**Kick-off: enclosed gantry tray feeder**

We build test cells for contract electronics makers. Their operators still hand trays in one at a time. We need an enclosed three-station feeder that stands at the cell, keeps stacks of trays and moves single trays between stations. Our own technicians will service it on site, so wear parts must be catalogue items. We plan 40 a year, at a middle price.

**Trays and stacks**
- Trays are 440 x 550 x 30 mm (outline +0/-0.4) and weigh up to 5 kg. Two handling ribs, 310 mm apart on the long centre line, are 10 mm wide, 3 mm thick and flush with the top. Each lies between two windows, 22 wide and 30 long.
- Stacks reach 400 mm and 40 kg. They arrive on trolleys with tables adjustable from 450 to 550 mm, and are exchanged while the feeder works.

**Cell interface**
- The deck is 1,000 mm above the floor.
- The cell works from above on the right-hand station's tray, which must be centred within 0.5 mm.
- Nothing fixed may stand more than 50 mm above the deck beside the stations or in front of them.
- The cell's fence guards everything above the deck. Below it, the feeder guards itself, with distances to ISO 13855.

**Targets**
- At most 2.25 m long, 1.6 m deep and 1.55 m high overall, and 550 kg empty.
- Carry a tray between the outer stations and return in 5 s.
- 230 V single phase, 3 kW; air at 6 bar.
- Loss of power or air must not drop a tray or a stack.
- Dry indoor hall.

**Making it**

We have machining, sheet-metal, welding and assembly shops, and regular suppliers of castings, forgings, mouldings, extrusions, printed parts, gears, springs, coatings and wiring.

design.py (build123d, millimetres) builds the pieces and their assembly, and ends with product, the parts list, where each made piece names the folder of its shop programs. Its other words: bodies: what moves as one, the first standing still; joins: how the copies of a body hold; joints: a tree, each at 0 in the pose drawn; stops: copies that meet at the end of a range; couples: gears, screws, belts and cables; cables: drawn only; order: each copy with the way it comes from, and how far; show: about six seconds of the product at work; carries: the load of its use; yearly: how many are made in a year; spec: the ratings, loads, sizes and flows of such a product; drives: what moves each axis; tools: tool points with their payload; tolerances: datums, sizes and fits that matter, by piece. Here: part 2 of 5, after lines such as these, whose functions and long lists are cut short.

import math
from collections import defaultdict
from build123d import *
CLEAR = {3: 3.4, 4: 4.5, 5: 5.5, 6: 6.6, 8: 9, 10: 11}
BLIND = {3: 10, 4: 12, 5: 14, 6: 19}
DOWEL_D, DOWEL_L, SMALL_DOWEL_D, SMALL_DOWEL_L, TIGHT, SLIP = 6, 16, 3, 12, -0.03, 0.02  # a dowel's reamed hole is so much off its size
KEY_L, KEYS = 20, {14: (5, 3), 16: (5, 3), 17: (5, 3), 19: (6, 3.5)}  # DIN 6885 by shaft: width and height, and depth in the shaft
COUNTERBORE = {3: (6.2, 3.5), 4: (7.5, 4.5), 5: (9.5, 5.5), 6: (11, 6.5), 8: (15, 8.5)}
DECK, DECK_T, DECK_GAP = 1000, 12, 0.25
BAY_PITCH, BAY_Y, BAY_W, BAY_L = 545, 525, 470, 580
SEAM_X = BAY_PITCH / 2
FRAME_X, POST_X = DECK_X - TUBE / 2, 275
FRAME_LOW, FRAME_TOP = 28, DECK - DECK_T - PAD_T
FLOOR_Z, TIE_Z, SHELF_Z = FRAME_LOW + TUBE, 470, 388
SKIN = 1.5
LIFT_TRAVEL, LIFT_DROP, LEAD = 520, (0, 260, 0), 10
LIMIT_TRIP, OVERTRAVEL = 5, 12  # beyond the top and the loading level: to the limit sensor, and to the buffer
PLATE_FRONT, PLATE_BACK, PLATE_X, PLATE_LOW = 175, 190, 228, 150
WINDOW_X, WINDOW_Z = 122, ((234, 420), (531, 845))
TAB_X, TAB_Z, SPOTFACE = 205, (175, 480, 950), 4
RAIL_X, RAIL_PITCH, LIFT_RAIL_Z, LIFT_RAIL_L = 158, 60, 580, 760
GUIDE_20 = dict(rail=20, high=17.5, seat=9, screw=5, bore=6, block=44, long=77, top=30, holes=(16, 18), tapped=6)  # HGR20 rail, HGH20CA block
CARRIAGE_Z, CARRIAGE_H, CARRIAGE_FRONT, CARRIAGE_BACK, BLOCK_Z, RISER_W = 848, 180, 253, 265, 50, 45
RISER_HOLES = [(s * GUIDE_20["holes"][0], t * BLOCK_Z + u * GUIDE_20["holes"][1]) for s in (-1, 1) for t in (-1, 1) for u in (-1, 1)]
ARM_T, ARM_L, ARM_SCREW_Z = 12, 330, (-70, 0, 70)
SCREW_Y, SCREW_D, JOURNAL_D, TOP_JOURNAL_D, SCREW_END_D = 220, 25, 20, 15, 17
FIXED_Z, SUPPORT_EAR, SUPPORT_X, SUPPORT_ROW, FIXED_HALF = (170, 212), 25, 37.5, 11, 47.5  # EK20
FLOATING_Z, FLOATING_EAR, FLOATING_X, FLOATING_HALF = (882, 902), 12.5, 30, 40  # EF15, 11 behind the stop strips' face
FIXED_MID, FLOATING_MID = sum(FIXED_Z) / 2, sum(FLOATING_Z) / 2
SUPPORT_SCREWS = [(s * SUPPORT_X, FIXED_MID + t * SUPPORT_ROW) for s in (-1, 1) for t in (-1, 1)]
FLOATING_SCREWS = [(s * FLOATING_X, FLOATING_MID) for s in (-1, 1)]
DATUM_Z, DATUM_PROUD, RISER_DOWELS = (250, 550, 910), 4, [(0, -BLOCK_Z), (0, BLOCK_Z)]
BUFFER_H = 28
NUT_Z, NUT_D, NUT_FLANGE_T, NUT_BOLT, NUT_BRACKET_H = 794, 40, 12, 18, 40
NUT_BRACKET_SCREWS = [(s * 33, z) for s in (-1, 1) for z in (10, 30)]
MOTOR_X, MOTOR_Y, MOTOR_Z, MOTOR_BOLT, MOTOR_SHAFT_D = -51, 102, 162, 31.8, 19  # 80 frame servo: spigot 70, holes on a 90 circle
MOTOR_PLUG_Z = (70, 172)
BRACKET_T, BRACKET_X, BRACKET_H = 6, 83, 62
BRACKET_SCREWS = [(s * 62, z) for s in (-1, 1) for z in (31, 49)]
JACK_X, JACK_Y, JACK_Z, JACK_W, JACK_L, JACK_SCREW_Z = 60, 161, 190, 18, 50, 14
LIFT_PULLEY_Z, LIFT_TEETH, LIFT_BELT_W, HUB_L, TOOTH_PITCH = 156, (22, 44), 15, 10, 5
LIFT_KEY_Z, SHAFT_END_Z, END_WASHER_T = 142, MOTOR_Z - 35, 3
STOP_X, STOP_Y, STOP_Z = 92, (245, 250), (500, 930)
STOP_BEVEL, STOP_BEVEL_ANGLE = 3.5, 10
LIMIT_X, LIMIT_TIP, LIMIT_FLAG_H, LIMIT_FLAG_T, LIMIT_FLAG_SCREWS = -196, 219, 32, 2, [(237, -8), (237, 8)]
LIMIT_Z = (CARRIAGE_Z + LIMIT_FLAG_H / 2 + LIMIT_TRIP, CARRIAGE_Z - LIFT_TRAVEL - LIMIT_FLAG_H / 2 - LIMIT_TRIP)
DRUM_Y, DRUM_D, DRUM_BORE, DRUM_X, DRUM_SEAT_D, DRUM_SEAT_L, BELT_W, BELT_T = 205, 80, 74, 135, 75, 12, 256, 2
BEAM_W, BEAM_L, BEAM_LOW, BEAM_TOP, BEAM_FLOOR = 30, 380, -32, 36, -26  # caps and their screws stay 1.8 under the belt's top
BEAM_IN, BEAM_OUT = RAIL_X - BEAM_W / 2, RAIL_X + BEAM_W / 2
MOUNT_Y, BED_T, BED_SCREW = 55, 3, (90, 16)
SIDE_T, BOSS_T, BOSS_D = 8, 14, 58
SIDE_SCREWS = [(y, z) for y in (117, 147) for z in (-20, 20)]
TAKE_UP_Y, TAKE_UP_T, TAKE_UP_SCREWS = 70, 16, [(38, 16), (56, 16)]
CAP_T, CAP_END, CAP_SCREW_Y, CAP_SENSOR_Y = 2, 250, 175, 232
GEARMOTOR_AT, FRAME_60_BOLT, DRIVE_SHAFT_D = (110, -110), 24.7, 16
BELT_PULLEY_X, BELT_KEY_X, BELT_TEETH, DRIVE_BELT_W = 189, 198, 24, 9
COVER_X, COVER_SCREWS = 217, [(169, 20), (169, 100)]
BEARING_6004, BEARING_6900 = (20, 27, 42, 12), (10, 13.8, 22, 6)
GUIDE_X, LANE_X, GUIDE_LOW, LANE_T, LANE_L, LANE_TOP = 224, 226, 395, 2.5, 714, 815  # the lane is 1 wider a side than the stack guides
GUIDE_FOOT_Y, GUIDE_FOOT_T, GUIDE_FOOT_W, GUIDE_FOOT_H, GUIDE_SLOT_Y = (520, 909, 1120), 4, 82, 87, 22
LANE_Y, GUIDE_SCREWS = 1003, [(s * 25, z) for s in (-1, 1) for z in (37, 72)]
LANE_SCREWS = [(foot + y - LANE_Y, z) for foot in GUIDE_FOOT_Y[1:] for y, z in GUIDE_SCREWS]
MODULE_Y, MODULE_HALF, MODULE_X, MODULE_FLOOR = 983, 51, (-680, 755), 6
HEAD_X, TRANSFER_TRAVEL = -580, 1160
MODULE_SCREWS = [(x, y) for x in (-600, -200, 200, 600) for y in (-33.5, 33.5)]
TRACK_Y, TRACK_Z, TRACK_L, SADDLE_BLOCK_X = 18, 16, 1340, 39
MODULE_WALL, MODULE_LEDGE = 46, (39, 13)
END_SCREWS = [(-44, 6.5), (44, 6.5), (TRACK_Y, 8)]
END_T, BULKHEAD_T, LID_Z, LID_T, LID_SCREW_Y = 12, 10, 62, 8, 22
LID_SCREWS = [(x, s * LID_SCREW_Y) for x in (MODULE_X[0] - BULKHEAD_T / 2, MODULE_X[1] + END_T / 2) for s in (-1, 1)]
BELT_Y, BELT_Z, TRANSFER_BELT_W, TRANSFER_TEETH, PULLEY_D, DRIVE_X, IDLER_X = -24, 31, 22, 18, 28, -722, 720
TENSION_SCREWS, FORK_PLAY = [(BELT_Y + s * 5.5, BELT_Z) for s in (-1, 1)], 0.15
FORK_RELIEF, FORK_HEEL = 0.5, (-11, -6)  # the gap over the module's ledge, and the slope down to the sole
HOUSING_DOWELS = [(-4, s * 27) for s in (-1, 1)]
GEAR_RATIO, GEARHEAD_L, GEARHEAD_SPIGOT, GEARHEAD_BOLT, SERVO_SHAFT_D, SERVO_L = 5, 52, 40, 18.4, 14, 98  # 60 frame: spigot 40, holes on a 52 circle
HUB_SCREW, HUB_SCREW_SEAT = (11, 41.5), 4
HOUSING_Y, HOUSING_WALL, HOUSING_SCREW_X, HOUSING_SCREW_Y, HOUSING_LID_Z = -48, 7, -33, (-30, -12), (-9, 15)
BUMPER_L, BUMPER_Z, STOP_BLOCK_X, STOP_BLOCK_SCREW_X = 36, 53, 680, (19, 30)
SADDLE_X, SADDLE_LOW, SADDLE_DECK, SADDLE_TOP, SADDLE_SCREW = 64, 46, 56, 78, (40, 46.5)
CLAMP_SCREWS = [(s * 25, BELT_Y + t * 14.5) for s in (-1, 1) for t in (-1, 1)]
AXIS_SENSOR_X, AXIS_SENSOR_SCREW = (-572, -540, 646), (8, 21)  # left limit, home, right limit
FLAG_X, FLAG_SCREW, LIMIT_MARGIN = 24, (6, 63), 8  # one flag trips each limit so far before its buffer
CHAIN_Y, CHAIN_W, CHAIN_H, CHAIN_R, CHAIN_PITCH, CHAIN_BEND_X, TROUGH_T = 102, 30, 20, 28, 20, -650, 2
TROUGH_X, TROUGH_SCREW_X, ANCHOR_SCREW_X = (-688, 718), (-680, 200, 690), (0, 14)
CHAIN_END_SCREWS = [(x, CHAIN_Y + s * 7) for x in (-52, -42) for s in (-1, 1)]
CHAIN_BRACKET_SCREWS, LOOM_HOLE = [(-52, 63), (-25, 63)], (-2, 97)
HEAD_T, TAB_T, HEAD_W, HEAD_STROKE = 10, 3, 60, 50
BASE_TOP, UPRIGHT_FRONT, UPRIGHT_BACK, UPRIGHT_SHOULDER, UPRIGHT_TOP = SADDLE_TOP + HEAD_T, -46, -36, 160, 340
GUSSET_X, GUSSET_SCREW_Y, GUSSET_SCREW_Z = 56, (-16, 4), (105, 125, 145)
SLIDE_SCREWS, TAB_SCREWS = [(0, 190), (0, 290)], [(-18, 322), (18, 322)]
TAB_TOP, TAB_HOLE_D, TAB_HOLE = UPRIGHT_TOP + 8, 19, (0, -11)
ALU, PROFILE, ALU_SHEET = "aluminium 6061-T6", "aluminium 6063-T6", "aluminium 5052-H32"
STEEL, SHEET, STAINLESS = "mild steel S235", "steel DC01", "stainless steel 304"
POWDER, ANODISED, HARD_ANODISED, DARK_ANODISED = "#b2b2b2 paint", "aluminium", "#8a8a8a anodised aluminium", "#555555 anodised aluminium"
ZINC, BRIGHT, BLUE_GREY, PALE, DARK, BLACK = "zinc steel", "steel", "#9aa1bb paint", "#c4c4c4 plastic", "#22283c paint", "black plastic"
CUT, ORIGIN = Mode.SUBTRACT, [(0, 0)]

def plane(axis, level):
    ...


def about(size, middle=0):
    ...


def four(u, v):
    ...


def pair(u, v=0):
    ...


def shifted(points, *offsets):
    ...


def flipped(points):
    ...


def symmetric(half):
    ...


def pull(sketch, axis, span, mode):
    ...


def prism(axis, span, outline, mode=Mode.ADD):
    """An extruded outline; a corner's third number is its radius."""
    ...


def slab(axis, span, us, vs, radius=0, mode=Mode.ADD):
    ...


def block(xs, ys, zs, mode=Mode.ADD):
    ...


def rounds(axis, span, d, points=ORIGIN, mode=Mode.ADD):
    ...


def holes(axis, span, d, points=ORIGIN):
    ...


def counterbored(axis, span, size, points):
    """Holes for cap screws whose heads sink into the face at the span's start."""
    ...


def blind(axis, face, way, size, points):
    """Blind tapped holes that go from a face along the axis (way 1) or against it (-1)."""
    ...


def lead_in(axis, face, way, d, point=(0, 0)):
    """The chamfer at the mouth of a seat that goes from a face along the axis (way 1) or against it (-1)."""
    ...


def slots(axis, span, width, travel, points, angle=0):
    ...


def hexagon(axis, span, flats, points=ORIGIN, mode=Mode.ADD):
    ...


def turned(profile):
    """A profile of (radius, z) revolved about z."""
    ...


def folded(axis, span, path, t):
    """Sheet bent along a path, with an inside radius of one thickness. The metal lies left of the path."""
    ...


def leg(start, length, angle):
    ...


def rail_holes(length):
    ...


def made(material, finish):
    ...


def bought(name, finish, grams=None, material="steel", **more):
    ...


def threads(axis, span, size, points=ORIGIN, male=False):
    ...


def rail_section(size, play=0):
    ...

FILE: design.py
def guide_rail(size, length):
    places = [(0, z) for z in rail_holes(length)]
    with BuildPart() as part:
        prism("z", about(length), rail_section(size))
        holes("y", (0, size["high"]), size["bore"], places)
        holes("y", (size["seat"], size["high"]), COUNTERBORE[size["screw"]][0], places)
    return part.part


def guide_block(size):
    with BuildPart() as part:
        block(about(size["block"]), (4.5, size["top"]), about(size["long"] - 22))
        block(about(size["block"] - 2), (5, size["top"] - 1), about(size["long"]))  # end caps and wipers
        prism("z", about(size["long"]), rail_section(size, 0.04), CUT)
        holes("y", (size["top"] - size["tapped"], size["top"]), size["screw"], four(*size["holes"]))
    return part.part


def block_threads(size):
    return threads("y", (size["top"], size["top"] - size["tapped"]), size["screw"], four(*size["holes"]))


LIFT_GUIDE, TRACK_GUIDE = "linear guide HGR20 x 760 with two HGH20CA ball blocks", "linear guide HGR20 x 1340 with two HGH20CA ball blocks"


@bought(LIFT_GUIDE, BRIGHT, 1680)
def make_lift_rail():
    return guide_rail(GUIDE_20, LIFT_RAIL_L)


@bought(LIFT_GUIDE, BLUE_GREY, 300, threads=block_threads(GUIDE_20))
def make_lift_block():
    return guide_block(GUIDE_20)


@bought(TRACK_GUIDE, BRIGHT, 2960)
def make_transfer_rail():  # ordered with its hole pitch within 0.5 from end to end
    return guide_rail(GUIDE_20, TRACK_L)


@bought(TRACK_GUIDE, BRIGHT, 300, threads=block_threads(GUIDE_20))
def make_transfer_block():
    return guide_block(GUIDE_20)


# ======== Motors, pulleys, belts and bearings: along z, with each key toward -x
def motor_body(size, span, notch):
    """A square motor case with its corners notched for the flange screws."""
    a, b = size / 2, size / 2 - notch
    prism("z", span, symmetric([(b, -a, 2), (b, -b, 5), (a, -b, 2), (a, b, 2), (b, b, 5), (b, a, 2)]))


def motor_flange(size, thickness, spigot, bolt, hole):
    slab("z", (0, thickness), about(size), about(size), 4)
    rounds("z", (-3, 0), spigot)
    holes("z", (0, thickness), hole, four(bolt, bolt))


def rotor_room(shaft, d, span):
    holes("z", (-3, span[0]), shaft + 0.1)
    holes("z", (span[0] - 0.2, span[1] + 0.2), d + 1)


def key_floor(shaft):
    return KEYS[shaft][1] - shaft / 2


def key_seat(shaft, z):
    width = KEYS[shaft][0]
    slots("x", (-shaft, key_floor(shaft)), width, KEY_L - width, [(0, z)], 90)


def keyed_bore(shaft, span):
    width = KEYS[shaft][0]
    holes("z", span, shaft)
    block((key_floor(shaft) - width - 0.3, 0), about(width + 0.02), span, CUT)


def parallel_key(width):
    with BuildPart() as part:
        with BuildSketch(plane("x", -width)) as sketch:
            SlotOverall(KEY_L, width, rotation=90)
        extrude(sketch.sketch, width)
    return part.part


@bought("parallel key DIN 6885 A 5 x 5 x 20", BRIGHT, 3.7)
def make_pulley_key():
    return parallel_key(KEYS[SERVO_SHAFT_D][0])


@bought("parallel key DIN 6885 A 6 x 6 x 20", BRIGHT, 5.3)
def make_wide_key():
    return parallel_key(KEYS[MOTOR_SHAFT_D][0])


def dowel(d, length):
    with BuildPart() as part:
        rounds("z", (0, length), d)
        chamfer(part.edges().filter_by(GeomType.CIRCLE), d / 10)
    return part.part


@bought("ISO2338 6x16", BRIGHT)
def make_dowel():
    return dowel(DOWEL_D, DOWEL_L)


@bought("ISO2338 3x12", BRIGHT)
def make_small_dowel():
    return dowel(SMALL_DOWEL_D, SMALL_DOWEL_L)


def rotor(shaft, length, d, span, key_z=None):
    with BuildPart() as part:
        turned([(0, -length), (shaft / 2 - 0.5, -length), (shaft / 2, 0.5 - length), (shaft / 2, span[0]), (d / 2, span[0]), (d / 2, span[1]), (0, span[1])])
        if key_z:
            key_seat(shaft, key_z)
    return part.part


def pulley_d(teeth):
    return round(teeth * TOOTH_PITCH / math.pi - 1.1, 1)


def toothed_rim(d, teeth, span):
    rounds("z", span, d)
    holes("z", span, 3, [leg((0, 0), d / 2 - 0.5, 360 * (k + 0.5) / teeth) for k in range(teeth)])
    for flange in ((span[0] - 1, span[0]), (span[1], span[1] + 1)):
        rounds("z", flange, d + 5)


def belt_span(width):
    return -HUB_L - 2 - width, -HUB_L - 2


def hub_pulley(teeth, width, bore):
    """A flanged pulley that hangs below its hub, with a keyway and a set screw hole."""
    low, high = belt_span(width)
    with BuildPart() as part:
        toothed_rim(pulley_d(teeth), teeth, (low - 1, high + 1))
        rounds("z", (-HUB_L, 0), bore + 14)
        keyed_bore(bore, (low - 2, 0))
        holes("x", (0, bore / 2 + 8), 6, [(0, -HUB_L / 2)])
    return part.part


def hub_thread(bore):
    return threads("x", (bore / 2 + 7, bore / 2), 6, [(0, -HUB_L / 2)])


def belt_outline(span, a, b, distance, mode):
    """Two circles of radii a and b, the second at that distance along x, and their tangents."""
    angle = math.degrees(math.acos((a - b) / distance))
    with BuildSketch(plane("z", span[0])) as sketch:
        with BuildLine():
            first = ThreePointArc(leg((0, 0), a, angle), (-a, 0), leg((0, 0), a, -angle))
            second = ThreePointArc(leg((distance, 0), b, -angle), (distance + b, 0), leg((distance, 0), b, angle))
            Line(first @ 1, second @ 0)
            Line(second @ 1, first @ 0)
        make_face()
    pull(sketch, "z", span, mode)


def belt(span, first_d, second_d, distance, t):
    with BuildPart() as part:
        belt_outline(span, first_d / 2 + t, second_d / 2 + t, distance, Mode.ADD)
        belt_outline(span, first_d / 2, second_d / 2, distance, CUT)
    return part.part


def ring(bore, d, width):
    with BuildPart() as part:
        rounds("z", (0, width), d)
        holes("z", (0, width), bore)
    return part.part


@bought("BEARING 6004", BRIGHT)
def make_drum_bearing_inner():
    return ring(BEARING_6004[0], BEARING_6004[1], BEARING_6004[3])


@bought("BEARING 6004", BRIGHT)
def make_drum_bearing_outer():
    return ring(BEARING_6004[1] + 0.1, *BEARING_6004[2:])


@bought("BEARING 6900", BRIGHT)
def make_idler_bearing_inner():
    return ring(BEARING_6900[0], BEARING_6900[1], BEARING_6900[3])


@bought("BEARING 6900", BRIGHT)
def make_idler_bearing_outer():
    return ring(BEARING_6900[1] + 0.1, *BEARING_6900[2:])


# ======== Lifts
PLATE_SCREWS = [(s * TAB_X, z) for s in (-1, 1) for z in TAB_Z]
LIFT_RAIL_SCREWS = [(s * RAIL_X, LIFT_RAIL_Z + z) for s in (-1, 1) for z in rail_holes(LIFT_RAIL_L)]
STOP_SCREWS = [(s * STOP_X, z) for s in (-1, 1) for z in STOP_Z]
JACK_SCREWS = [(JACK_X, JACK_Z + s * JACK_SCREW_Z) for s in (-1, 1)]
ARM_SCREWS = [(s * RAIL_X, z) for s in (-1, 1) for z in ARM_SCREW_Z]
# Both rails and both screw supports are pushed to the left against dowels, whose holes are reamed in one set-up
DATUMS = shifted([(s * RAIL_X - GUIDE_20["rail"] / 2, z) for s in (-1, 1) for z in DATUM_Z] + [(-FIXED_HALF, FIXED_MID), (-FLOATING_HALF, FLOATING_MID)], (-DOWEL_D / 2, 0))


@made(ALU, ANODISED)
def make_lift_plate():
    through = (PLATE_FRONT - PLATE_BACK, 0)
    with BuildPart() as part:
        slab("y", through, about(2 * PLATE_X), (PLATE_LOW, FRAME_TOP - 5), 4)
        for window in WINDOW_Z:
            slab("y", through, about(2 * WINDOW_X), window, 8, CUT)
        holes("y", through, CLEAR[8], PLATE_SCREWS)
        holes("y", (-SPOTFACE, 0), COUNTERBORE[8][0], PLATE_SCREWS)
        holes("y", through, 5, LIFT_RAIL_SCREWS + STOP_SCREWS + JACK_SCREWS)
        holes("y", through, 6, shifted(BRACKET_SCREWS, (MOTOR_X, MOTOR_Z)))
        holes("y", through, 10, SUPPORT_SCREWS)
        holes("y", through, 8, FLOATING_SCREWS)
        holes("y", through, DOWEL_D + TIGHT, DATUMS)
        holes("y", through, 12, [(LIMIT_X, z) for z in LIMIT_Z])
    return part.part


BALL_SCREW = "rolled ball screw 25 x 10 with flanged nut and machined ends"
SCREW_END_Z = SHAFT_END_Z + 0.5  # so that the end washer clamps the pulley against the shoulder


@bought(BALL_SCREW, BLUE_GREY, 2650, threads=threads("z", (LIFT_PULLEY_Z, FIXED_Z[0]), JOURNAL_D, male=True) + threads("z", (SCREW_END_Z, SCREW_END_Z + BLIND[6]), 6))
def make_ball_screw():
    with BuildPart() as part:
        rounds("z", (FIXED_Z[1], FLOATING_Z[0]), SCREW_D)
        rounds("z", FLOATING_Z, TOP_JOURNAL_D)
        rounds("z", (LIFT_PULLEY_Z, FIXED_Z[1]), JOURNAL_D)
        rounds("z", (SCREW_END_Z, LIFT_PULLEY_Z), SCREW_END_D)
        chamfer([part.edges().sort_by(Axis.Z)[k] for k in (0, -1)], 0.5)
        key_seat(SCREW_END_D, LIFT_KEY_Z)
        blind("z", SCREW_END_Z, 1, 6, ORIGIN)
    return part.part


@bought(BALL_SCREW, BLUE_GREY, 520)
def make_ball_nut():
    length = (FLOATING_Z[0] - BUFFER_H - OVERTRAVEL - NUT_Z, FIXED_Z[1] + BUFFER_H + OVERTRAVEL + LIFT_TRAVEL - NUT_Z)
    with BuildPart() as part:
        rounds("z", (-NUT_FLANGE_T, 0), 62)
        block(about(62), about(48), (-NUT_FLANGE_T, 0), Mode.INTERSECT)
        rounds("z", length, NUT_D - 0.04)
        holes("z", length, SCREW_D + 0.1)
        holes("z", (-NUT_FLANGE_T, 0), CLEAR[6], four(NUT_BOLT, NUT_BOLT))
    return part.part


def support(span, journal, half, ear, body):
    """A bearing block about its middle: half its width over the ears, their height, and half the width of its body."""
    base, length = PLATE_BACK - SCREW_Y, span[1] - span[0]
    prism("z", about(length), symmetric([(half, base), (half, base + ear), (body, base + ear), (body, body - 4), (body - 4, body)]))
    holes("z", about(length), journal + 10.1)
    holes("z", about(length - 11.7), journal + 17)


def support_rings(span, journal):
    length = span[1] - span[0]
    with BuildPart() as part:
        rounds("z", about(length), journal + 10)
        rounds("z", about(length - 12), journal + 16)
        holes("z", about(length), journal)
    return part.part


FIXED, FLOATING = "fixed support unit EK20 with paired 7204 angular-contact bearings", "floating support unit EF15 with a 6002 ball bearing"


@bought(FIXED, BLUE_GREY, 1050)
def make_fixed_support():
    with BuildPart() as part:
        support(FIXED_Z, JOURNAL_D, FIXED_HALF, SUPPORT_EAR, 28)
        holes("y", (PLATE_BACK - SCREW_Y, 0), CLEAR[10], four(SUPPORT_X, SUPPORT_ROW))
    return part.part


@bought(FIXED, BRIGHT, 180)
def make_fixed_support_rings():
    return support_rings(FIXED_Z, JOURNAL_D)


@bought(FLOATING, BLUE_GREY, 320)
def make_floating_support():
    with BuildPart() as part:
        support(FLOATING_Z, TOP_JOURNAL_D, FLOATING_HALF, FLOATING_EAR, 19)
        holes("y", (PLATE_BACK - SCREW_Y, 0), CLEAR[8], pair(FLOATING_X))
    return part.part


@bought(FLOATING, BRIGHT, 30)
def make_floating_support_ring():
    return support_rings(FLOATING_Z, TOP_JOURNAL_D)


@bought("shaft end washer 6.6 x 28 x 3", "blackened steel", 14)
def make_end_washer():
    return ring(CLEAR[6], 28, END_WASHER_T)


@bought("bearing locknut RN20, M20 x 1", "blackened steel", 45, threads=threads("z", (0, -11), JOURNAL_D))
def make_locknut():
    with BuildPart() as part:
        slab("z", (-11, -1), about(30), about(30), 5)
        rounds("z", (-1, 0), 28)
        holes("z", (-11, 0), JOURNAL_D)
    return part.part


@bought("urethane buffer ring 48 x 31 x 28", PALE, 35, "TPU")
def make_lift_buffer():
    return ring(31, 48, BUFFER_H)


@made(ALU, ANODISED)
def make_nut_bracket():
    back, high = CARRIAGE_FRONT - SCREW_Y, (0, NUT_BRACKET_H)
    with BuildPart() as part:
        prism("z", high, symmetric([(30, -27), (42, -15), (42, back)]))
        holes("z", high, NUT_D)
        lead_in("z", 0, 1, NUT_D)
        blind("z", 0, 1, 6, four(NUT_BOLT, NUT_BOLT))
        blind("y", back, -1, 6, NUT_BRACKET_SCREWS)
    return part.part


@made(ALU, ANODISED)
def make_riser():
    through = (0, CARRIAGE_FRONT - PLATE_BACK - GUIDE_20["top"])
    with BuildPart() as part:
        block(about(RISER_W), through, about(156))
        holes("y", through, CLEAR[5], RISER_HOLES)
        holes("y", through, DOWEL_D + TIGHT, RISER_DOWELS)
        blind("x", -RISER_W / 2, 1, 4, shifted(LIMIT_FLAG_SCREWS, (through[1] - CARRIAGE_FRONT, 0)))
    return part.part


@made(SHEET, ZINC)
def make_limit_flag():
    """On the side of the left riser, behind the stack's path. Its slots set where the limits trip"""
    face = LIMIT_TIP + 2
    with BuildPart() as part:
        folded("z", about(LIMIT_FLAG_H), [(-26, face), (0, face), (0, STOP_Y[0])], LIMIT_FLAG_T)
        slots("x", (-LIMIT_FLAG_T, 0), CLEAR[4], 4, LIMIT_FLAG_SCREWS, 90)
    return part.part


@made(ALU, ANODISED)
def make_carriage_plate():
    through, edge, top = (0, CARRIAGE_BACK - CARRIAGE_FRONT), RAIL_X + 26, CARRIAGE_H / 2
    with BuildPart() as part:
        slab("y", through, about(2 * edge), about(2 * top), 4)
        for x in (-92, 92):
            slab("y", through, about(70, x), about(120), 10, CUT)
        holes("y", through, CLEAR[5], shifted(RISER_HOLES, *pair(RAIL_X)))
        holes("y", through, DOWEL_D + TIGHT, shifted(RISER_DOWELS, *pair(RAIL_X)))
        holes("y", through, CLEAR[6], shifted(NUT_BRACKET_SCREWS, (0, NUT_Z - CARRIAGE_Z)))
        counterbored("y", through, 6, ARM_SCREWS)
    return part.part


@made(ALU, ANODISED)
def make_lift_arm():
    top = CARRIAGE_H / 2
    with BuildPart() as part:
        prism("x", about(ARM_T), [(0, top), (0, -top), (36, -top, 10), (ARM_L, top - 26, 6), (ARM_L, top)])
        prism("x", about(ARM_T), [(34, top - 28, 10), (34, 35 - top, 10), (258, top - 28, 10)], CUT)
        blind("y", 0, 1, 6, [(0, z) for z in ARM_SCREW_Z])
        blind("z", top, -1, 5, [(0, BAY_Y - CARRIAGE_BACK + s * MOUNT_Y) for s in (-1, 1)])
    return part.part


@made(ALU, ANODISED)
def make_stop_strip():
    """The stack rides up along two of these; the bevel leads a sinking tray in."""
    t, run = STOP_Y[1] - STOP_Y[0], STOP_BEVEL / math.tan(math.radians(STOP_BEVEL_ANGLE))
    with BuildPart() as part:
        slab("y", (-t, 0), about(50), (STOP_Z[0] - 25, DECK), 3)
        prism("x", about(50), [(0, DECK - run), (0, DECK), (-STOP_BEVEL, DECK)], CUT)
        with Locations(*[Pos(0, 0, z) * Rot(-90, 0, 0) for z in STOP_Z]):
            CounterSinkHole(CLEAR[5] / 2, 5.6, t, 90)
    return part.part


@made(ALU, ANODISED)
def make_stop_spacer():
    return ring(CLEAR[5], 16, STOP_Y[0] - PLATE_BACK)


@bought("inductive sensor M12 x 1 with locknut, 4 mm range on all metals, 24 V", BRIGHT, 40, "brass", threads=threads("y", (0, -18), 12, male=True))
def make_limit_sensor():
    with BuildPart() as part:
        rounds("y", (-18, LIMIT_TIP - PLATE_BACK), 12)
        hexagon("y", (0, 4), 17)
    return part.part


LIFT_SERVO = "AC servo motor 750 W 230 V, 2.4 N m, 3000 rpm, with 24 V spring-applied brake and absolute encoder"


@bought(LIFT_SERVO, BLUE_GREY, 3000, "aluminium")
def make_lift_motor():
    with BuildPart() as part:
        motor_flange(80, 8, 70, MOTOR_BOLT, CLEAR[6])
        motor_body(78, (8, 188), 14)
        motor_body(80, (188, 260), 14)
        prism("z", (48, 93), symmetric([(40, -46), (46, -40), (46, 40), (40, 46)]))
        holes("z", (48, 93), 12, four(MOTOR_BOLT, MOTOR_BOLT))
        for z in MOTOR_PLUG_Z:
            slab("x", (38, 57), about(24), about(20, z), 3)
        block(about(26), (-56, -38), (158, 184))
        block(about(26), (-50, -38), (222, 260))
        rotor_room(MOTOR_SHAFT_D, 40, (20, 180))
    return part.part


@bought(LIFT_SERVO, BRIGHT, 800, threads=threads("z", (SHAFT_END_Z - MOTOR_Z, SHAFT_END_Z - MOTOR_Z + BLIND[6]), 6))
def make_lift_motor_rotor():
    with BuildPart() as part:
        add(rotor(MOTOR_SHAFT_D, MOTOR_Z - SHAFT_END_Z, 40, (20, 180), LIFT_KEY_Z - MOTOR_Z))
        blind("z", SHAFT_END_Z - MOTOR_Z, 1, 6, ORIGIN)
    return part.part


@made(STEEL, POWDER)
def make_motor_bracket():
    back = PLATE_FRONT - MOTOR_Y
    with BuildPart() as part:
        folded("x", about(2 * BRACKET_X), [(-46, -BRACKET_T), (back, -BRACKET_T), (back, BRACKET_H)], BRACKET_T)
        holes("z", (-BRACKET_T, 0), 70.3)
        holes("z", (-BRACKET_T, 0), 6, four(MOTOR_BOLT, MOTOR_BOLT))
        slots("y", (back - BRACKET_T, back), CLEAR[6], 12, BRACKET_SCREWS)
    return part.part


@made(STEEL, POWDER)
def make_motor_gusset():
    back = PLATE_FRONT - MOTOR_Y - BRACKET_T
    with BuildPart() as part:
        prism("x", about(BRACKET_T), [(-42, 0), (back - 7, 0), (back, 7), (back, BRACKET_H - 4), (back - 6, BRACKET_H - 4), (-42, 3)])
    return part.part


@made(ALU, ANODISED)
def make_jack_block():
    with BuildPart() as part:
        block(about(JACK_W), (-25, 0), about(45))
        holes("y", (-25, 0), CLEAR[5], [(0, -JACK_SCREW_Z), (0, JACK_SCREW_Z)])
        holes("x", about(JACK_W), 8, [(JACK_Y - PLATE_FRONT, 0)])
    return part.part


@bought("ISO4017 M8x50", ZINC)
def make_jack_screw():
    with BuildPart() as part:
        rounds("z", (-JACK_L, 0), 8)
        chamfer(part.edges().sort_by(Axis.Z)[0], 0.6)
        hexagon("z", (0, 5.3), 13)
    return part.part


@bought("ISO4032 M8", ZINC)
def make_jack_nut():
    with BuildPart() as part:
        hexagon("z", (0, 6.8), 13)
        holes("z", (0, 6.8), 8)
    return part.part


@bought("timing pulley HTD 5M, 22 teeth, bore 19 with keyway", ANODISED, 45, "aluminium", threads=hub_thread(MOTOR_SHAFT_D))
def make_lift_motor_pulley():
    return hub_pulley(LIFT_TEETH[0], LIFT_BELT_W, MOTOR_SHAFT_D)


@bought("timing pulley HTD 5M, 44 teeth, bore 17 with keyway", ANODISED, 180, "aluminium", threads=hub_thread(SCREW_END_D))
def make_lift_screw_pulley():
    return hub_pulley(LIFT_TEETH[1], LIFT_BELT_W, SCREW_END_D)


@bought("timing belt HTD 425-5M-15", "black rubber", 25, "rubber")
def make_lift_belt():
    return belt(belt_span(LIFT_BELT_W), *map(pulley_d, LIFT_TEETH), math.hypot(MOTOR_X, SCREW_Y - MOTOR_Y), 1.5)


# ======== Conveyors
BEAM_SECTION = symmetric([(BEAM_W / 2, BEAM_LOW, 2), (BEAM_W / 2, BEAM_TOP, 1), (4, BEAM_TOP), (4, 34), (7, 34), (7, 30)])
BEAM_VOID = [(-10, BEAM_FLOOR, 1), (8, BEAM_FLOOR, 1), (8, 24, 1), (-10, 24, 1)]


@made(PROFILE, ANODISED)
def make_conveyor_beam():
    """Its holes are the same from both ends, so that it serves left and right."""
    with BuildPart() as part:
        prism("y", about(BEAM_L), BEAM_SECTION)
        prism("y", about(BEAM_L), BEAM_VOID, CUT)
        holes("x", (0, BEAM_W), 5, symmetric(SIDE_SCREWS + TAKE_UP_SCREWS))
        holes("x", (-BEAM_W, 0), 4, pair(*BED_SCREW))
        for s in (-1, 1):
            holes("z", (0, BEAM_TOP), 9.5, [(0, s * MOUNT_Y)])
            holes("z", (BEAM_LOW, 0), 6.2, [(0, s * MOUNT_Y)])
            holes("z", (0, BEAM_TOP), 4, [(0, s * CAP_SCREW_Y)])
            blind("z", BEAM_TOP, -1, 3, [(x - RAIL_X, s * y) for x, y in COVER_SCREWS])
    return part.part


@made(ALU_SHEET, HARD_ANODISED)
def make_slider_bed():
    with BuildPart() as part:
        folded("y", about(286), symmetric([(BEAM_IN, 6), (BEAM_IN, DRUM_D / 2)]), BED_T)
        holes("x", about(2 * BEAM_IN), CLEAR[4], pair(*BED_SCREW))
    return part.part


def bearing_boss():
    rounds("x", (0, BOSS_T), BOSS_D, [(DRUM_Y, 0)])
    holes("x", (0, BEARING_6004[3]), BEARING_6004[2], [(DRUM_Y, 0)])
    holes("x", (0, BOSS_T), 38, [(DRUM_Y, 0)])
    lead_in("x", 0, 1, BEARING_6004[2], (DRUM_Y, 0))


@made(ALU, DARK_ANODISED)
def make_bearing_plate():
    with BuildPart() as part:
        slab("x", (0, SIDE_T), (TAKE_UP_Y, DRUM_Y + 35), about(62), 4)
        prism("x", (0, BOSS_T), [(TAKE_UP_Y, -10), (TAKE_UP_Y + 20, -10, 2), (TAKE_UP_Y + 20, 10, 2), (TAKE_UP_Y, 10)])
        bearing_boss()
        slots("x", (0, SIDE_T), CLEAR[5], 6, SIDE_SCREWS)
    return part.part


@made(ALU, DARK_ANODISED)
def make_drive_plate():
    y, z = GEARMOTOR_AT
    with BuildPart() as part:
        prism("x", (0, SIDE_T), [(y - 38, 31, 4), (y - 38, z - 38, 4), (y + 38, z - 38, 10), (DRUM_Y + 35, -31, 10), (DRUM_Y + 35, 31, 4)])
        bearing_boss()
        holes("x", (0, SIDE_T), CLEAR[5], SIDE_SCREWS)
        along_belt = math.degrees(math.atan2(-z, DRUM_Y - y))  # the motor slides to tension its belt
        slots("x", (0, SIDE_T), 24.2, 4, [GEARMOTOR_AT], along_belt)
        slots("x", (0, SIDE_T), CLEAR[4], 4, shifted(four(FRAME_60_BOLT, FRAME_60_BOLT), GEARMOTOR_AT), along_belt)
    return part.part


@made(ALU, ANODISED)
def make_tension_block():
    with BuildPart() as part:
        block(about(TAKE_UP_T), (6 - TAKE_UP_Y, -30), (-8, 30))
        holes("x", about(TAKE_UP_T), CLEAR[5], flipped(TAKE_UP_SCREWS))
        holes("y", (-TAKE_UP_Y, 0), 6)
        holes("y", (-48, 0), CLEAR[6])
    return part.part


DRUM_SEAT = [(DRUM_BORE / 2, DRUM_X - DRUM_SEAT_L), (DRUM_SEAT_D / 2, DRUM_X - DRUM_SEAT_L), (DRUM_SEAT_D / 2, DRUM_X - 0.5), (DRUM_SEAT_D / 2 + 0.5, DRUM_X)]
DRUM_CROWN = [(DRUM_D / 2 - 0.3, DRUM_X), (DRUM_D / 2, DRUM_X - 55)]  # keeps the belt in the middle


@made(ALU, ANODISED)
def make_drum_tube():
    half = DRUM_SEAT + DRUM_CROWN
    with BuildPart() as part:
        turned(half + [(r, -z) for r, z in half[::-1]])
    return part.part


STUB_SHOULDER = BEAM_OUT - DRUM_X
STUB_END = STUB_SHOULDER + BEARING_6004[3]
STUB_PLUG = (DRUM_SEAT_D + 0.095) / 2  # pressed into the tube, twice IT8 tight
STUB_ROOT = [(STUB_PLUG - 0.6, -DRUM_SEAT_L), (STUB_PLUG, 1.5 - DRUM_SEAT_L), (STUB_PLUG, 0), (12.5, 0), (12.5, STUB_SHOULDER), (10, STUB_SHOULDER), (10, STUB_END - 0.5), (9.5, STUB_END)]
DRIVE_STUB_END = BELT_PULLEY_X - belt_span(DRIVE_BELT_W)[0] - DRUM_X
DRIVE_STUB = STUB_ROOT + [(DRIVE_SHAFT_D / 2, STUB_END), (DRIVE_SHAFT_D / 2, DRIVE_STUB_END - 0.5), (DRIVE_SHAFT_D / 2 - 0.5, DRIVE_STUB_END)]


@made(ALU, ANODISED)
def make_drum_stub():
    with BuildPart() as part:
        turned([(0, -DRUM_SEAT_L), *STUB_ROOT, (0, STUB_END)])
    return part.part


@made(ALU, ANODISED)
def make_drive_stub():
    with BuildPart() as part:
        turned([(0, -DRUM_SEAT_L), *DRIVE_STUB, (0, DRIVE_STUB_END)])
        key_seat(DRIVE_SHAFT_D, BELT_KEY_X - DRUM_X)
    return part.part


@bought("endless antistatic PU conveyor belt 256 x 1075 x 2", "#8c8c8c rubber", 600, "rubber")
def make_conveyor_belt():
    return belt(about(BELT_W), DRUM_D, DRUM_D, 2 * DRUM_Y, BELT_T)


GEARMOTOR = "brushless planetary gear motor 24 V 60 W, 50:1, 7.5 N m, 60 rpm, with built-in driver and cable gland"  # a 40 kg stack on the slider bed takes 5 N m


@bought(GEARMOTOR, BLUE_GREY, 900, "aluminium", threads=threads("z", (0, 12), 4, four(FRAME_60_BOLT, FRAME_60_BOLT)))
def make_conveyor_motor():
    with BuildPart() as part:
        slab("z", (12, 45), about(60), about(60), 4)
        motor_flange(60, 12, 24, FRAME_60_BOLT, 4)
        rounds("z", (45, 115), 58)
        rounds("z", (115, 127), 14)  # the gland grips the lead
        rotor_room(DRIVE_SHAFT_D, 30, (14, 40))
    return part.part


@bought(GEARMOTOR, BRIGHT, 150)
def make_conveyor_motor_shaft():
    return rotor(DRIVE_SHAFT_D, 37, 30, (14, 40), BEAM_OUT - BELT_KEY_X)


@bought("timing pulley HTD 5M, 24 teeth, bore 16 with keyway", ANODISED, 45, "aluminium", threads=hub_thread(DRIVE_SHAFT_D))
def make_conveyor_pulley():
    return hub_pulley(BELT_TEETH, DRIVE_BELT_W, DRIVE_SHAFT_D)


@bought("steel-cord PU timing belt HTD 410-5M-9", "black rubber", 15, "rubber")
def make_drive_belt():
    return belt(belt_span(DRIVE_BELT_W), pulley_d(BELT_TEETH), pulley_d(BELT_TEETH), math.dist(GEARMOTOR_AT, (DRUM_Y, 0)), 1.5)


@made(ALU_SHEET, ANODISED)
def make_drive_cover():
    front, low, top, lip, relief = -25, -160, BEAM_TOP + SKIN, BEAM_OUT + SIDE_T - 2, 3 * SKIN
    with BuildPart() as part:
        folded("y", (front + relief, CAP_END - relief), [(lip, low), (COVER_X, low), (COVER_X, top), (lip, top)], SKIN)
        folded("z", (low + relief, top - relief), [(lip, front), (COVER_X, front), (COVER_X, CAP_END), (lip, CAP_END)], SKIN)
        prism("z", (BEAM_TOP, top), [(lip, front + relief), (lip, 140), (RAIL_X + 6, 140, 2), (RAIL_X + 6, front + relief, 2)])
        holes("z", (BEAM_TOP, top), CLEAR[3], COVER_SCREWS)
    return part.part


@made(ALU_SHEET, ANODISED)
def make_beam_cap():
    top = BEAM_TOP + CAP_T
    with BuildPart() as part:
        folded("x", about(40), [(CAP_END, -22), (CAP_END, top), (145, top)], CAP_T)
        holes("z", (BEAM_TOP, top), CLEAR[4], [(0, CAP_SCREW_Y)])
        holes("z", (BEAM_TOP, top), 4, [(0, CAP_SENSOR_Y)])
    return part.part


@bought("diffuse photoelectric sensor M4 with locknut, 24 V", BLACK, 2, threads=threads("z", (0, CAP_T), 4, male=True))
def make_tray_sensor():
    with BuildPart() as part:
        rounds("z", (-20, CAP_T), 4)
        hexagon("z", (-2.5, 0), 7)
    return part.part


# ======== Stack guides: x outward from the guide's back, z from the shelf rail
@made(STAINLESS, "stainless steel")
def make_stack_guide():
    half, knee, low = 45, 940 - SHELF_Z, GUIDE_LOW - SHELF_Z
    wing = leg((0, half), 22, 60)
    with BuildPart() as part:
        for top, side in ((knee - 6, [leg((0, half), 19, 60)]), (knee - 40, [wing, leg(wing, 20, 0)])):
            folded("z", (low, top), [(x, -y) for x, y in side[::-1]] + [(0, -half), (0, half)] + side, SKIN)
        folded("y", about(2 * half - 6), [(0, low), (0, knee), leg((0, knee), 45, 76)], SKIN)
        holes("x", (-SKIN, 0), CLEAR[5], GUIDE_SCREWS + pair(24, knee - 65))
        slots("x", (-SKIN, 0), 9, 32, pair(24, knee - 160), 90)
    return part.part


@made(ALU_SHEET, HARD_ANODISED)
def make_lane_guide():
    half, low, knee = LANE_L / 2 - 24, GUIDE_LOW - SHELF_Z, LANE_TOP - SHELF_Z - 28
    with BuildPart() as part:
        folded("z", (low, knee - 6), [leg((0, -half), 25, -70), (0, -half), (0, half), leg((0, half), 25, 70)], LANE_T)
        folded("y", about(2 * half - 10), [(0, low), (0, knee), leg((0, knee), 30, 70)], LANE_T)
        holes("x", (-LANE_T, 0), CLEAR[5], symmetric(LANE_SCREWS))  # serves left and right
    return part.part


@made(STEEL, POWDER)
def make_guide_foot():
    with BuildPart() as part:
        folded("y", about(GUIDE_FOOT_W), [(0, GUIDE_FOOT_H), (0, 0), (88, 0)], GUIDE_FOOT_T)
        fillet(part.edges().filter_by(Axis.Z).group_by(Axis.X)[-1], 8)
        holes("x", (0, GUIDE_FOOT_T), 5, GUIDE_SCREWS)
        slots("z", (0, GUIDE_FOOT_T), CLEAR[5], 40, [(FRAME_X - BAY_PITCH - GUIDE_X, s * GUIDE_SLOT_Y) for s in (-1, 1)])
    return part.part


@made(STEEL, POWDER)
def make_guide_gusset():
    with BuildPart() as part:
        prism("y", about(GUIDE_FOOT_T), [(6, 0), (42, 0), (42, 4), (4, 78), (0, 78), (0, 6)])
    return part.part


def twin_foot(guide_x):
    """Carries the guides of two neighbouring bays"""
    half = SEAM_X - guide_x
    with BuildPart() as part:
        folded("y", about(GUIDE_FOOT_W), [(-half, GUIDE_FOOT_H), (-half, 0), (half, 0), (half, GUIDE_FOOT_H)], GUIDE_FOOT_T)
        holes("x", about(2 * half), 5, GUIDE_SCREWS)
        slots("z", (0, GUIDE_FOOT_T), CLEAR[5], 12, [(0, -GUIDE_SLOT_Y), (0, GUIDE_SLOT_Y)])
    return part.part


@made(STEEL, POWDER)
def make_guide_saddle():
    return twin_foot(GUIDE_X)


@made(STEEL, POWDER)
def make_lane_saddle():
    return twin_foot(LANE_X)


# ======== Transfer module
MODULE_SIDE = [(MODULE_HALF, 0, 1), (MODULE_HALF, 9), (49, 9), (49, 14), (MODULE_HALF, 14), (MODULE_HALF, 30), (49.5, 31), (49.5, 35), (MODULE_HALF, 36),
               (MODULE_HALF, 44, 1), (MODULE_WALL, 44, 1), (MODULE_WALL, MODULE_LEDGE[1], 1), (*MODULE_LEDGE, 1), (MODULE_LEDGE[0], MODULE_FLOOR, 1)]
TRACK_SEAT = about(GUIDE_20["rail"], TRACK_Y)
MODULE_SECTION = MODULE_SIDE + [(TRACK_SEAT[1], MODULE_FLOOR, 1), (TRACK_SEAT[1], TRACK_Z), (TRACK_SEAT[0], TRACK_Z), (TRACK_SEAT[0], MODULE_FLOOR, 1)] + flipped(MODULE_SIDE)[::-1]
LID_SECTION = symmetric([(40, LID_Z), (40, LID_Z + 2), (34, LID_Z + LID_T)])

@made(PROFILE, ANODISED)
def make_module_body():
    with BuildPart() as part:
        prism("x", MODULE_X, MODULE_SECTION)
        holes("z", (0, MODULE_FLOOR), CLEAR[5], MODULE_SCREWS)
        blind("z", TRACK_Z, -1, 5, [(x, TRACK_Y) for x in rail_holes(TRACK_L)])
        blind("z", TRACK_Z, -1, 4, [(STOP_BLOCK_X + x, TRACK_Y) for x in STOP_BLOCK_SCREW_X])
        blind("x", MODULE_X[0], 1, 4, END_SCREWS)
        blind("x", MODULE_X[1], -1, 4, END_SCREWS)
        holes("y", (-MODULE_HALF, -40), 3, shifted(pair(*AXIS_SENSOR_SCREW), *[(x, 0) for x in AXIS_SENSOR_X]))
    return part.part


@made(PROFILE, ANODISED)
def make_module_cover():
    """Hollow, so that it spans the module with under 3 mm of sag and stays clear of the carriage."""
    length, low, high, web = (MODULE_X[0] - BULKHEAD_T, MODULE_X[1] + END_T), LID_Z + 1.5, LID_Z + LID_T - 1.5, about(6, LID_SCREW_Y)
    with BuildPart() as part:
        prism("x", length, LID_SECTION)
        side = [(web[1], low), (37.5, low), (33, high), (web[1], high)]
        for chamber in (symmetric([(web[0], low), (web[0], high)]), side, flipped(side)):
            prism("x", length, chamber, CUT)
        holes("z", (LID_Z, LID_Z + LID_T), CLEAR[3], LID_SCREWS)
    return part.part


def module_end(span):
    """The outline of both end plates; the span starts at the outer face."""
    prism("x", span, symmetric([(MODULE_HALF, 0), (MODULE_HALF, 48), (38, LID_Z)]))
    counterbored("x", span, 4, END_SCREWS)
    blind("z", LID_Z, -1, 3, [(sum(span) / 2, s * LID_SCREW_Y) for s in (-1, 1)])


@made(ALU, ANODISED)
def make_module_end_plate():
    with BuildPart() as part:
        module_end((END_T, 0))
        counterbored("x", (END_T, 0), 5, TENSION_SCREWS)
        slab("x", (END_T - 4, END_T), about(50), (41, 53), 4, CUT)
    return part.part


@made(ALU, ANODISED)
def make_module_bulkhead():
    with BuildPart() as part:
        module_end((-BULKHEAD_T, 0))
        slab("x", (-BULKHEAD_T, 0), about(TRANSFER_BELT_W + 6, BELT_Y), about(PULLEY_D + 8, BELT_Z), 4, CUT)
        holes("x", (-BULKHEAD_T, 0), 4, [(TRACK_Y, BUMPER_Z)])
        holes("x", (-BULKHEAD_T, 0), SMALL_DOWEL_D + TIGHT, shifted(HOUSING_DOWELS, (0, BELT_Z)))
    return part.part


@made(ALU, ANODISED)
def make_stop_block():
    with BuildPart() as part:
        prism("y", about(18), [(0, 0), (36, 0), (36, 8), (10, 8, 4.5), (10, 43), (0, 43)])
        holes("z", (0, 8), CLEAR[4], [(x, 0) for x in STOP_BLOCK_SCREW_X])
        holes("x", (0, 10), 4, [(0, BUMPER_Z - TRACK_Z)])
    return part.part


@bought("rubber buffer 12 x 36 with an M4 stud", "black rubber", 8, "rubber", threads=threads("z", (0, -8), 4, male=True))
def make_end_buffer():
    with BuildPart() as part:
        rounds("z", (0, BUMPER_L), 12)
        rounds("z", (-8, 0), 4)
    return part.part


HOUSING_END = MODULE_X[0] - BULKHEAD_T - DRIVE_X
HOUSING_OUTLINE = [(HOUSING_END, -BELT_Z), (HOUSING_END, BELT_Z), (-41, BELT_Z, 2), (-41, 3 - BELT_Z), (-38, -BELT_Z)]
HOUSING_LID_SCREWS = [(HOUSING_SCREW_X, z) for z in HOUSING_LID_Z]


@made(ALU, ANODISED)
def make_drive_housing():
    with BuildPart() as part:
        prism("y", (HOUSING_Y, 0), HOUSING_OUTLINE)
        slab("y", (HOUSING_Y, -HOUSING_WALL), (-26, HOUSING_END + 10), about(50), 6.5, CUT)
        holes("y", (-HOUSING_WALL, 0), GEARHEAD_SPIGOT)
        lead_in("y", 0, -1, GEARHEAD_SPIGOT)
        holes("y", (-HOUSING_WALL, 0), CLEAR[5], four(GEARHEAD_BOLT, GEARHEAD_BOLT))
        blind("y", HOUSING_Y, 1, 3, HOUSING_LID_SCREWS)
        holes("x", (HOUSING_END - 7, HOUSING_END), SMALL_DOWEL_D + SLIP, HOUSING_DOWELS)
        blind("z", -BELT_Z, 1, 5, [(HOUSING_SCREW_X, y) for y in HOUSING_SCREW_Y])
    return part.part


@made(ALU_SHEET, ANODISED)
def make_housing_lid():
    with BuildPart() as part:
        prism("y", (-MODULE_HALF, HOUSING_Y), HOUSING_OUTLINE)
        holes("y", (-MODULE_HALF, HOUSING_Y), CLEAR[3], HOUSING_LID_SCREWS)
    return part.part


GEARHEAD = "planetary gearbox, 60 frame, 5:1, 16 N m"


@bought(GEARHEAD, "#505050 paint", 620, threads=threads("z", (0, 11), 5, four(GEARHEAD_BOLT, GEARHEAD_BOLT)) + threads("z", (GEARHEAD_L, GEARHEAD_L - 11), 5, four(FRAME_60_BOLT, FRAME_60_BOLT)))
def make_gearhead():
    with BuildPart() as part:
        slab("z", (0, GEARHEAD_L), about(60), about(60), 4)
        rounds("z", (-3, 0), GEARHEAD_SPIGOT - 0.03)
        holes("z", (0, 11), 5, four(GEARHEAD_BOLT, GEARHEAD_BOLT))
        holes("z", (GEARHEAD_L - 11, GEARHEAD_L), 5, four(FRAME_60_BOLT, FRAME_60_BOLT))
        rotor_room(SERVO_SHAFT_D, 36, (8, 18))
        holes("z", (18, GEARHEAD_L), 24.1)
        holes("z", (23.8, 32.2), 31)
        holes("z", (35, GEARHEAD_L), 35)
        holes("x", (0, 30), 8, [HUB_SCREW])  # for the key of the clamping screw
        holes("z", (GEARHEAD_L - 3.5, GEARHEAD_L), 50.05)
    return part.part


@bought(GEARHEAD, BRIGHT, 160)
def make_gearhead_output():
    return rotor(SERVO_SHAFT_D, 37, 36, (8, 18), BELT_Y)


@bought(GEARHEAD, BRIGHT, 100, threads=threads("x", (-0.5, -10), 4, [HUB_SCREW]))
def make_gearhead_input():
    """The sun gear's slit clamping hub."""
    with BuildPart() as part:
        rounds("z", (18.5, GEARHEAD_L - 5), 24)
        rounds("z", (24, 32), 30)
        rounds("z", (36, GEARHEAD_L - 5), 32)
        holes("z", (GEARHEAD_L - 30.5, GEARHEAD_L), SERVO_SHAFT_D)
        block(about(1), (0, 16), (34, GEARHEAD_L), CUT)
        holes("x", (-16, 0), 4, [HUB_SCREW])
        holes("x", (0, 16), CLEAR[4], [HUB_SCREW])
        holes("x", (HUB_SCREW_SEAT, 16), COUNTERBORE[4][0], [HUB_SCREW])
    return part.part


TRANSFER_SERVO = "AC servo motor 400 W 230 V, 1.3 N m, 3000 rpm, with 22-bit absolute encoder"


@bought(TRANSFER_SERVO, "#505050 paint", 1000, "aluminium")
def make_transfer_motor():
    with BuildPart() as part:
        motor_flange(60, 7, 50, FRAME_60_BOLT, CLEAR[5])
        motor_body(60, (7, SERVO_L), 11)
        rounds("z", (SERVO_L, SERVO_L + 8), 13, [(-18, -8), (-18, 8)])
        rotor_room(SERVO_SHAFT_D, 28, (14, 76))
    return part.part


@bought(TRANSFER_SERVO, BRIGHT, 300)
def make_transfer_motor_rotor():
    return rotor(SERVO_SHAFT_D, 30, 28, (14, 76))


@bought("timing pulley 5M, 18 teeth, bore 14 with keyway", ANODISED, 30, "aluminium", threads=threads("x", (13, SERVO_SHAFT_D / 2), 4))
def make_transfer_pulley():
    with BuildPart() as part:
        toothed_rim(PULLEY_D, TRANSFER_TEETH, about(TRANSFER_BELT_W + 2))
        keyed_bore(SERVO_SHAFT_D, about(TRANSFER_BELT_W + 4))
        holes("x", (0, PULLEY_D), 4)
    return part.part


IDLER_HALF = TRANSFER_BELT_W / 2 + 2.5
IDLER_GAP = IDLER_HALF + 0.5
IDLER_SEAT = BEARING_6900[2] + SLIP  # the standing outer rings slide in, with retaining compound; the turning inner rings are tight on the pin


@bought("flanged timing pulley 5M, 18 teeth, bore 10 H7, with a short hub on each side", ANODISED, 34, "aluminium", threads=threads("x", (-13, -BEARING_6900[0] / 2), 4))
def make_idler_pulley():
    """Its hubs space the inner rings of the two bearings"""
    with BuildPart() as part:
        toothed_rim(PULLEY_D, TRANSFER_TEETH, about(TRANSFER_BELT_W + 2))
        rounds("z", about(2 * IDLER_HALF), 13.5)
        holes("z", about(2 * IDLER_HALF), BEARING_6900[0])
        holes("x", (-PULLEY_D, 0), 4)
    return part.part


@made(ALU, ANODISED)
def make_idler_fork():
    """Slides on the module's floor, clear of its ledge, between its front wall and the rail's seat"""
    side, toe = MODULE_WALL + BELT_Y - FORK_PLAY, TRACK_SEAT[0] - BELT_Y - FORK_PLAY
    ledge, floor = MODULE_LEDGE[1] - BELT_Z, MODULE_FLOOR - BELT_Z
    relieved = ledge + FORK_RELIEF
    with BuildPart() as part:
        prism("x", (-16, 31), [(1 - side, relieved), (FORK_HEEL[0], relieved, 6.5), (FORK_HEEL[1], floor), (toe - 1, floor), (toe, floor + 1), (toe, ledge - 1),
                               (side, ledge - 1, 6.5), (side, 16), (-side, 16), (-side, relieved + 1)])
        block((-16, 18.5), about(2 * IDLER_GAP), (floor, 16), CUT)
        holes("y", about(2 * side), IDLER_SEAT)
        holes("x", (15, 31), 5, shifted(TENSION_SCREWS, (-BELT_Y, -BELT_Z)))
    return part.part


@bought("ISO2338 10x40", BRIGHT)
def make_idler_pin():
    return dowel(BEARING_6900[0], 40)


@bought("open-ended steel-cord PU timing belt 5M, 22 wide", "black rubber", 260, "rubber")
def make_transfer_belt():
    return belt(about(TRANSFER_BELT_W), PULLEY_D, PULLEY_D, IDLER_X - DRIVE_X, 1)


SADDLE_BLOCK_SCREWS = shifted(four(*GUIDE_20["holes"][::-1]), *pair(SADDLE_BLOCK_X, TRACK_Y))
FLAG_SCREWS = shifted(pair(*FLAG_SCREW), (FLAG_X, 0))


@made(ALU, ANODISED)
def make_transfer_carriage():
    """Its ears rise past both edges of the module's cover."""
    with BuildPart() as part:
        block(about(2 * SADDLE_X), about(2 * MODULE_HALF), (SADDLE_LOW, SADDLE_TOP))
        block(about(2 * SADDLE_X), about(84), (SADDLE_DECK, SADDLE_TOP), CUT)
        counterbored("z", (SADDLE_DECK, SADDLE_LOW), 5, SADDLE_BLOCK_SCREWS)
        counterbored("z", (SADDLE_DECK, SADDLE_LOW), 3, CLAMP_SCREWS)
        blind("z", SADDLE_TOP, -1, 4, four(*SADDLE_SCREW))
        holes("y", (-MODULE_HALF, -42), 3, FLAG_SCREWS)
        holes("y", (42, MODULE_HALF), 4, CHAIN_BRACKET_SCREWS)
    return part.part


@made(ALU, ANODISED)
def make_belt_clamp():
    """Each end of the belt lies in six of its grooves and is squeezed 0.2 against the carriage"""
    with BuildPart() as part:
        slab("z", (-6, 0), about(64), about(38, BELT_Y), 2)
        block(about(64), about(TRANSFER_BELT_W + 0.6, BELT_Y), (-0.8, 0), CUT)
        slots("z", (-3, 0), 3.5, TRANSFER_BELT_W, [(TOOTH_PITCH * (k + 0.5), BELT_Y) for k in range(-6, 6)], 90)
        holes("z", (-6, 0), 3, CLAMP_SCREWS)
    return part.part


@bought("inductive block sensor, 4 mm range, 24 V", BLACK, 15, "PBT")
def make_axis_sensor():
    with BuildPart() as part:
        block(about(26), (-6, 0), (12, 27))
        block(about(14), (-13, 0), (27, 42))
        block(about(9), (-11, 0), (8, 27))
        holes("y", (-6, 0), CLEAR[3], pair(*AXIS_SENSOR_SCREW))
    return part.part


@made(SHEET, ZINC)
def make_sensor_flag():
    blade = (AXIS_SENSOR_X[0] - LIMIT_MARGIN - HEAD_X - FLAG_X, AXIS_SENSOR_X[2] + LIMIT_MARGIN - HEAD_X - TRANSFER_TRAVEL - FLAG_X)
    with BuildPart() as part:
        folded("x", about(24), [(-14, 44), (0, 44), (0, 70)], SKIN)
        slab("z", (44, 44 + SKIN), blade, (-14, -4.5), 1)
        holes("y", (-SKIN, 0), CLEAR[3], pair(*FLAG_SCREW))
    return part.part


@made(ALU_SHEET, ANODISED)
def make_chain_trough():
    half = CHAIN_W / 2 + 5
    with BuildPart() as part:
        folded("x", TROUGH_X, [(-half, 16), (-half, 0), (half, 0), (half, 16)], TROUGH_T)
        holes("z", (0, TROUGH_T), CLEAR[4], [(x, 0) for x in TROUGH_SCREW_X + ANCHOR_SCREW_X])
    return part.part


CHAIN = "cable drag chain 15 x 22, R28, with brass inserts in its moving end link"


@bought(CHAIN, "#565c78 plastic", 260, "PA6")
def make_cable_chain():
    """Starts under the middle of its bend."""
    run, outer, inside = -10 - CHAIN_BEND_X, CHAIN_R + CHAIN_H / 2, about(CHAIN_W - 8)
    links = [CHAIN_PITCH * (k + 0.5) for k in range(run // CHAIN_PITCH)]
    with BuildPart() as part:
        with BuildSketch(Plane.YZ) as section:
            with Locations((0, CHAIN_H / 2)):
                Rectangle(CHAIN_W, CHAIN_H)
                Rectangle(CHAIN_W - 8, CHAIN_H - 5, mode=CUT)
        extrude(section.sketch, run)
        revolve(section.sketch, Axis((0, 0, outer), (0, 1, 0)), 180)
        with Locations(*[(x, 0, CHAIN_H / 2) for x in links], *[Pos(0, 0, outer) * Rot(0, a, 0) * Pos(0, 0, -CHAIN_R) for a in (22.5, 67.5, 112.5, 157.5)]):
            Box(CHAIN_PITCH / 2, CHAIN_W - 8, CHAIN_H + 4, mode=CUT)
            with Locations((0, 0, CHAIN_H / 2)):
                Box(4, CHAIN_W, 12, mode=CUT)
        block((run, run + 32), inside, (0, 2.5))
        holes("z", (0, 2.5), CLEAR[4], [(x - CHAIN_BEND_X, 0) for x in ANCHOR_SCREW_X])
    return part.part


@bought(CHAIN, "#565c78 plastic", 12, "PA6", threads=threads("z", (0, -4), 3, CHAIN_END_SCREWS))
def make_chain_end_link():
    length = (CHAIN_BEND_X - HEAD_X + 0.3, -35)
    with BuildPart() as part:
        block(length, about(CHAIN_W, CHAIN_Y), (-CHAIN_H, 0))
        block(length, about(CHAIN_W - 8, CHAIN_Y), (2.5 - CHAIN_H, -4), CUT)
        holes("z", (-4, 0), 3, CHAIN_END_SCREWS)
    return part.part


@made(ALU_SHEET, ANODISED)
def make_chain_bracket():
    top, rear = SADDLE_TOP + TAB_T, CHAIN_Y + CHAIN_W / 2
    with BuildPart() as part:
        folded("x", (-60, -17), [(rear, top), (MODULE_HALF, top), (MODULE_HALF, 54)], TAB_T)
        prism("z", (SADDLE_TOP, top), [(-17, 77), (16, 77, 3), (16, rear, 3), (-17, rear)])
        holes("z", (SADDLE_TOP, top), 23, [LOOM_HOLE])
        holes("z", (SADDLE_TOP, top), CLEAR[3], CHAIN_END_SCREWS)
        holes("y", (MODULE_HALF, MODULE_HALF + TAB_T), CLEAR[4], CHAIN_BRACKET_SCREWS)
    return part.part


# ======== Head
GUSSET_BASE_SCREWS = [(s * GUSSET_X, y) for s in (-1, 1) for y in GUSSET_SCREW_Y]
GUSSET_FACE_SCREWS = [(s * GUSSET_X, z) for s in (-1, 1) for z in GUSSET_SCREW_Z]


@made(ALU, ANODISED)
def make_head_base():
    with BuildPart() as part:
        slab("z", (0, HEAD_T), about(2 * SADDLE_X), about(2 * MODULE_HALF), 3)
        counterbored("z", (HEAD_T, 0), 4, four(*SADDLE_SCREW))
        counterbored("z", (0, HEAD_T), 4, GUSSET_BASE_SCREWS)
    return part.part


@made(ALU, ANODISED)
def make_head_gusset():
    with BuildPart() as part:
        prism("x", about(HEAD_T), [(UPRIGHT_BACK, BASE_TOP), (28, BASE_TOP), (28, BASE_TOP + 10), (UPRIGHT_BACK + 8, UPRIGHT_SHOULDER), (UPRIGHT_BACK, UPRIGHT_SHOULDER)])
        blind("z", BASE_TOP, 1, 4, [(0, y) for y in GUSSET_SCREW_Y])
        blind("y", UPRIGHT_BACK, 1, 4, [(0, z) for z in GUSSET_SCREW_Z])
    return part.part


@made(ALU, ANODISED)
def make_head_upright():
    through = (UPRIGHT_FRONT, UPRIGHT_BACK)
    with BuildPart() as part:
        prism("y", through, symmetric([(SADDLE_X - 1, BASE_TOP), (SADDLE_X - 1, UPRIGHT_SHOULDER, 3), (HEAD_W / 2 + 1, UPRIGHT_SHOULDER, 10), (HEAD_W / 2 + 1, UPRIGHT_TOP, 3)]))
        counterbored("y", through, 4, GUSSET_FACE_SCREWS)
        holes("y", through, CLEAR[5], SLIDE_SCREWS)
        holes("y", through, 4, TAB_SCREWS)
    return part.part


@made(ALU_SHEET, ANODISED)
def make_hose_tab():
    with BuildPart() as part:
        folded("x", about(HEAD_W), [(6, TAB_TOP), (UPRIGHT_BACK, TAB_TOP), (UPRIGHT_BACK, 312)], TAB_T)
        holes("z", (TAB_TOP - TAB_T, TAB_TOP), TAB_HOLE_D, [TAB_HOLE])
        holes("y", (UPRIGHT_BACK, UPRIGHT_BACK + TAB_T), CLEAR[4], TAB_SCREWS)
    return part.part
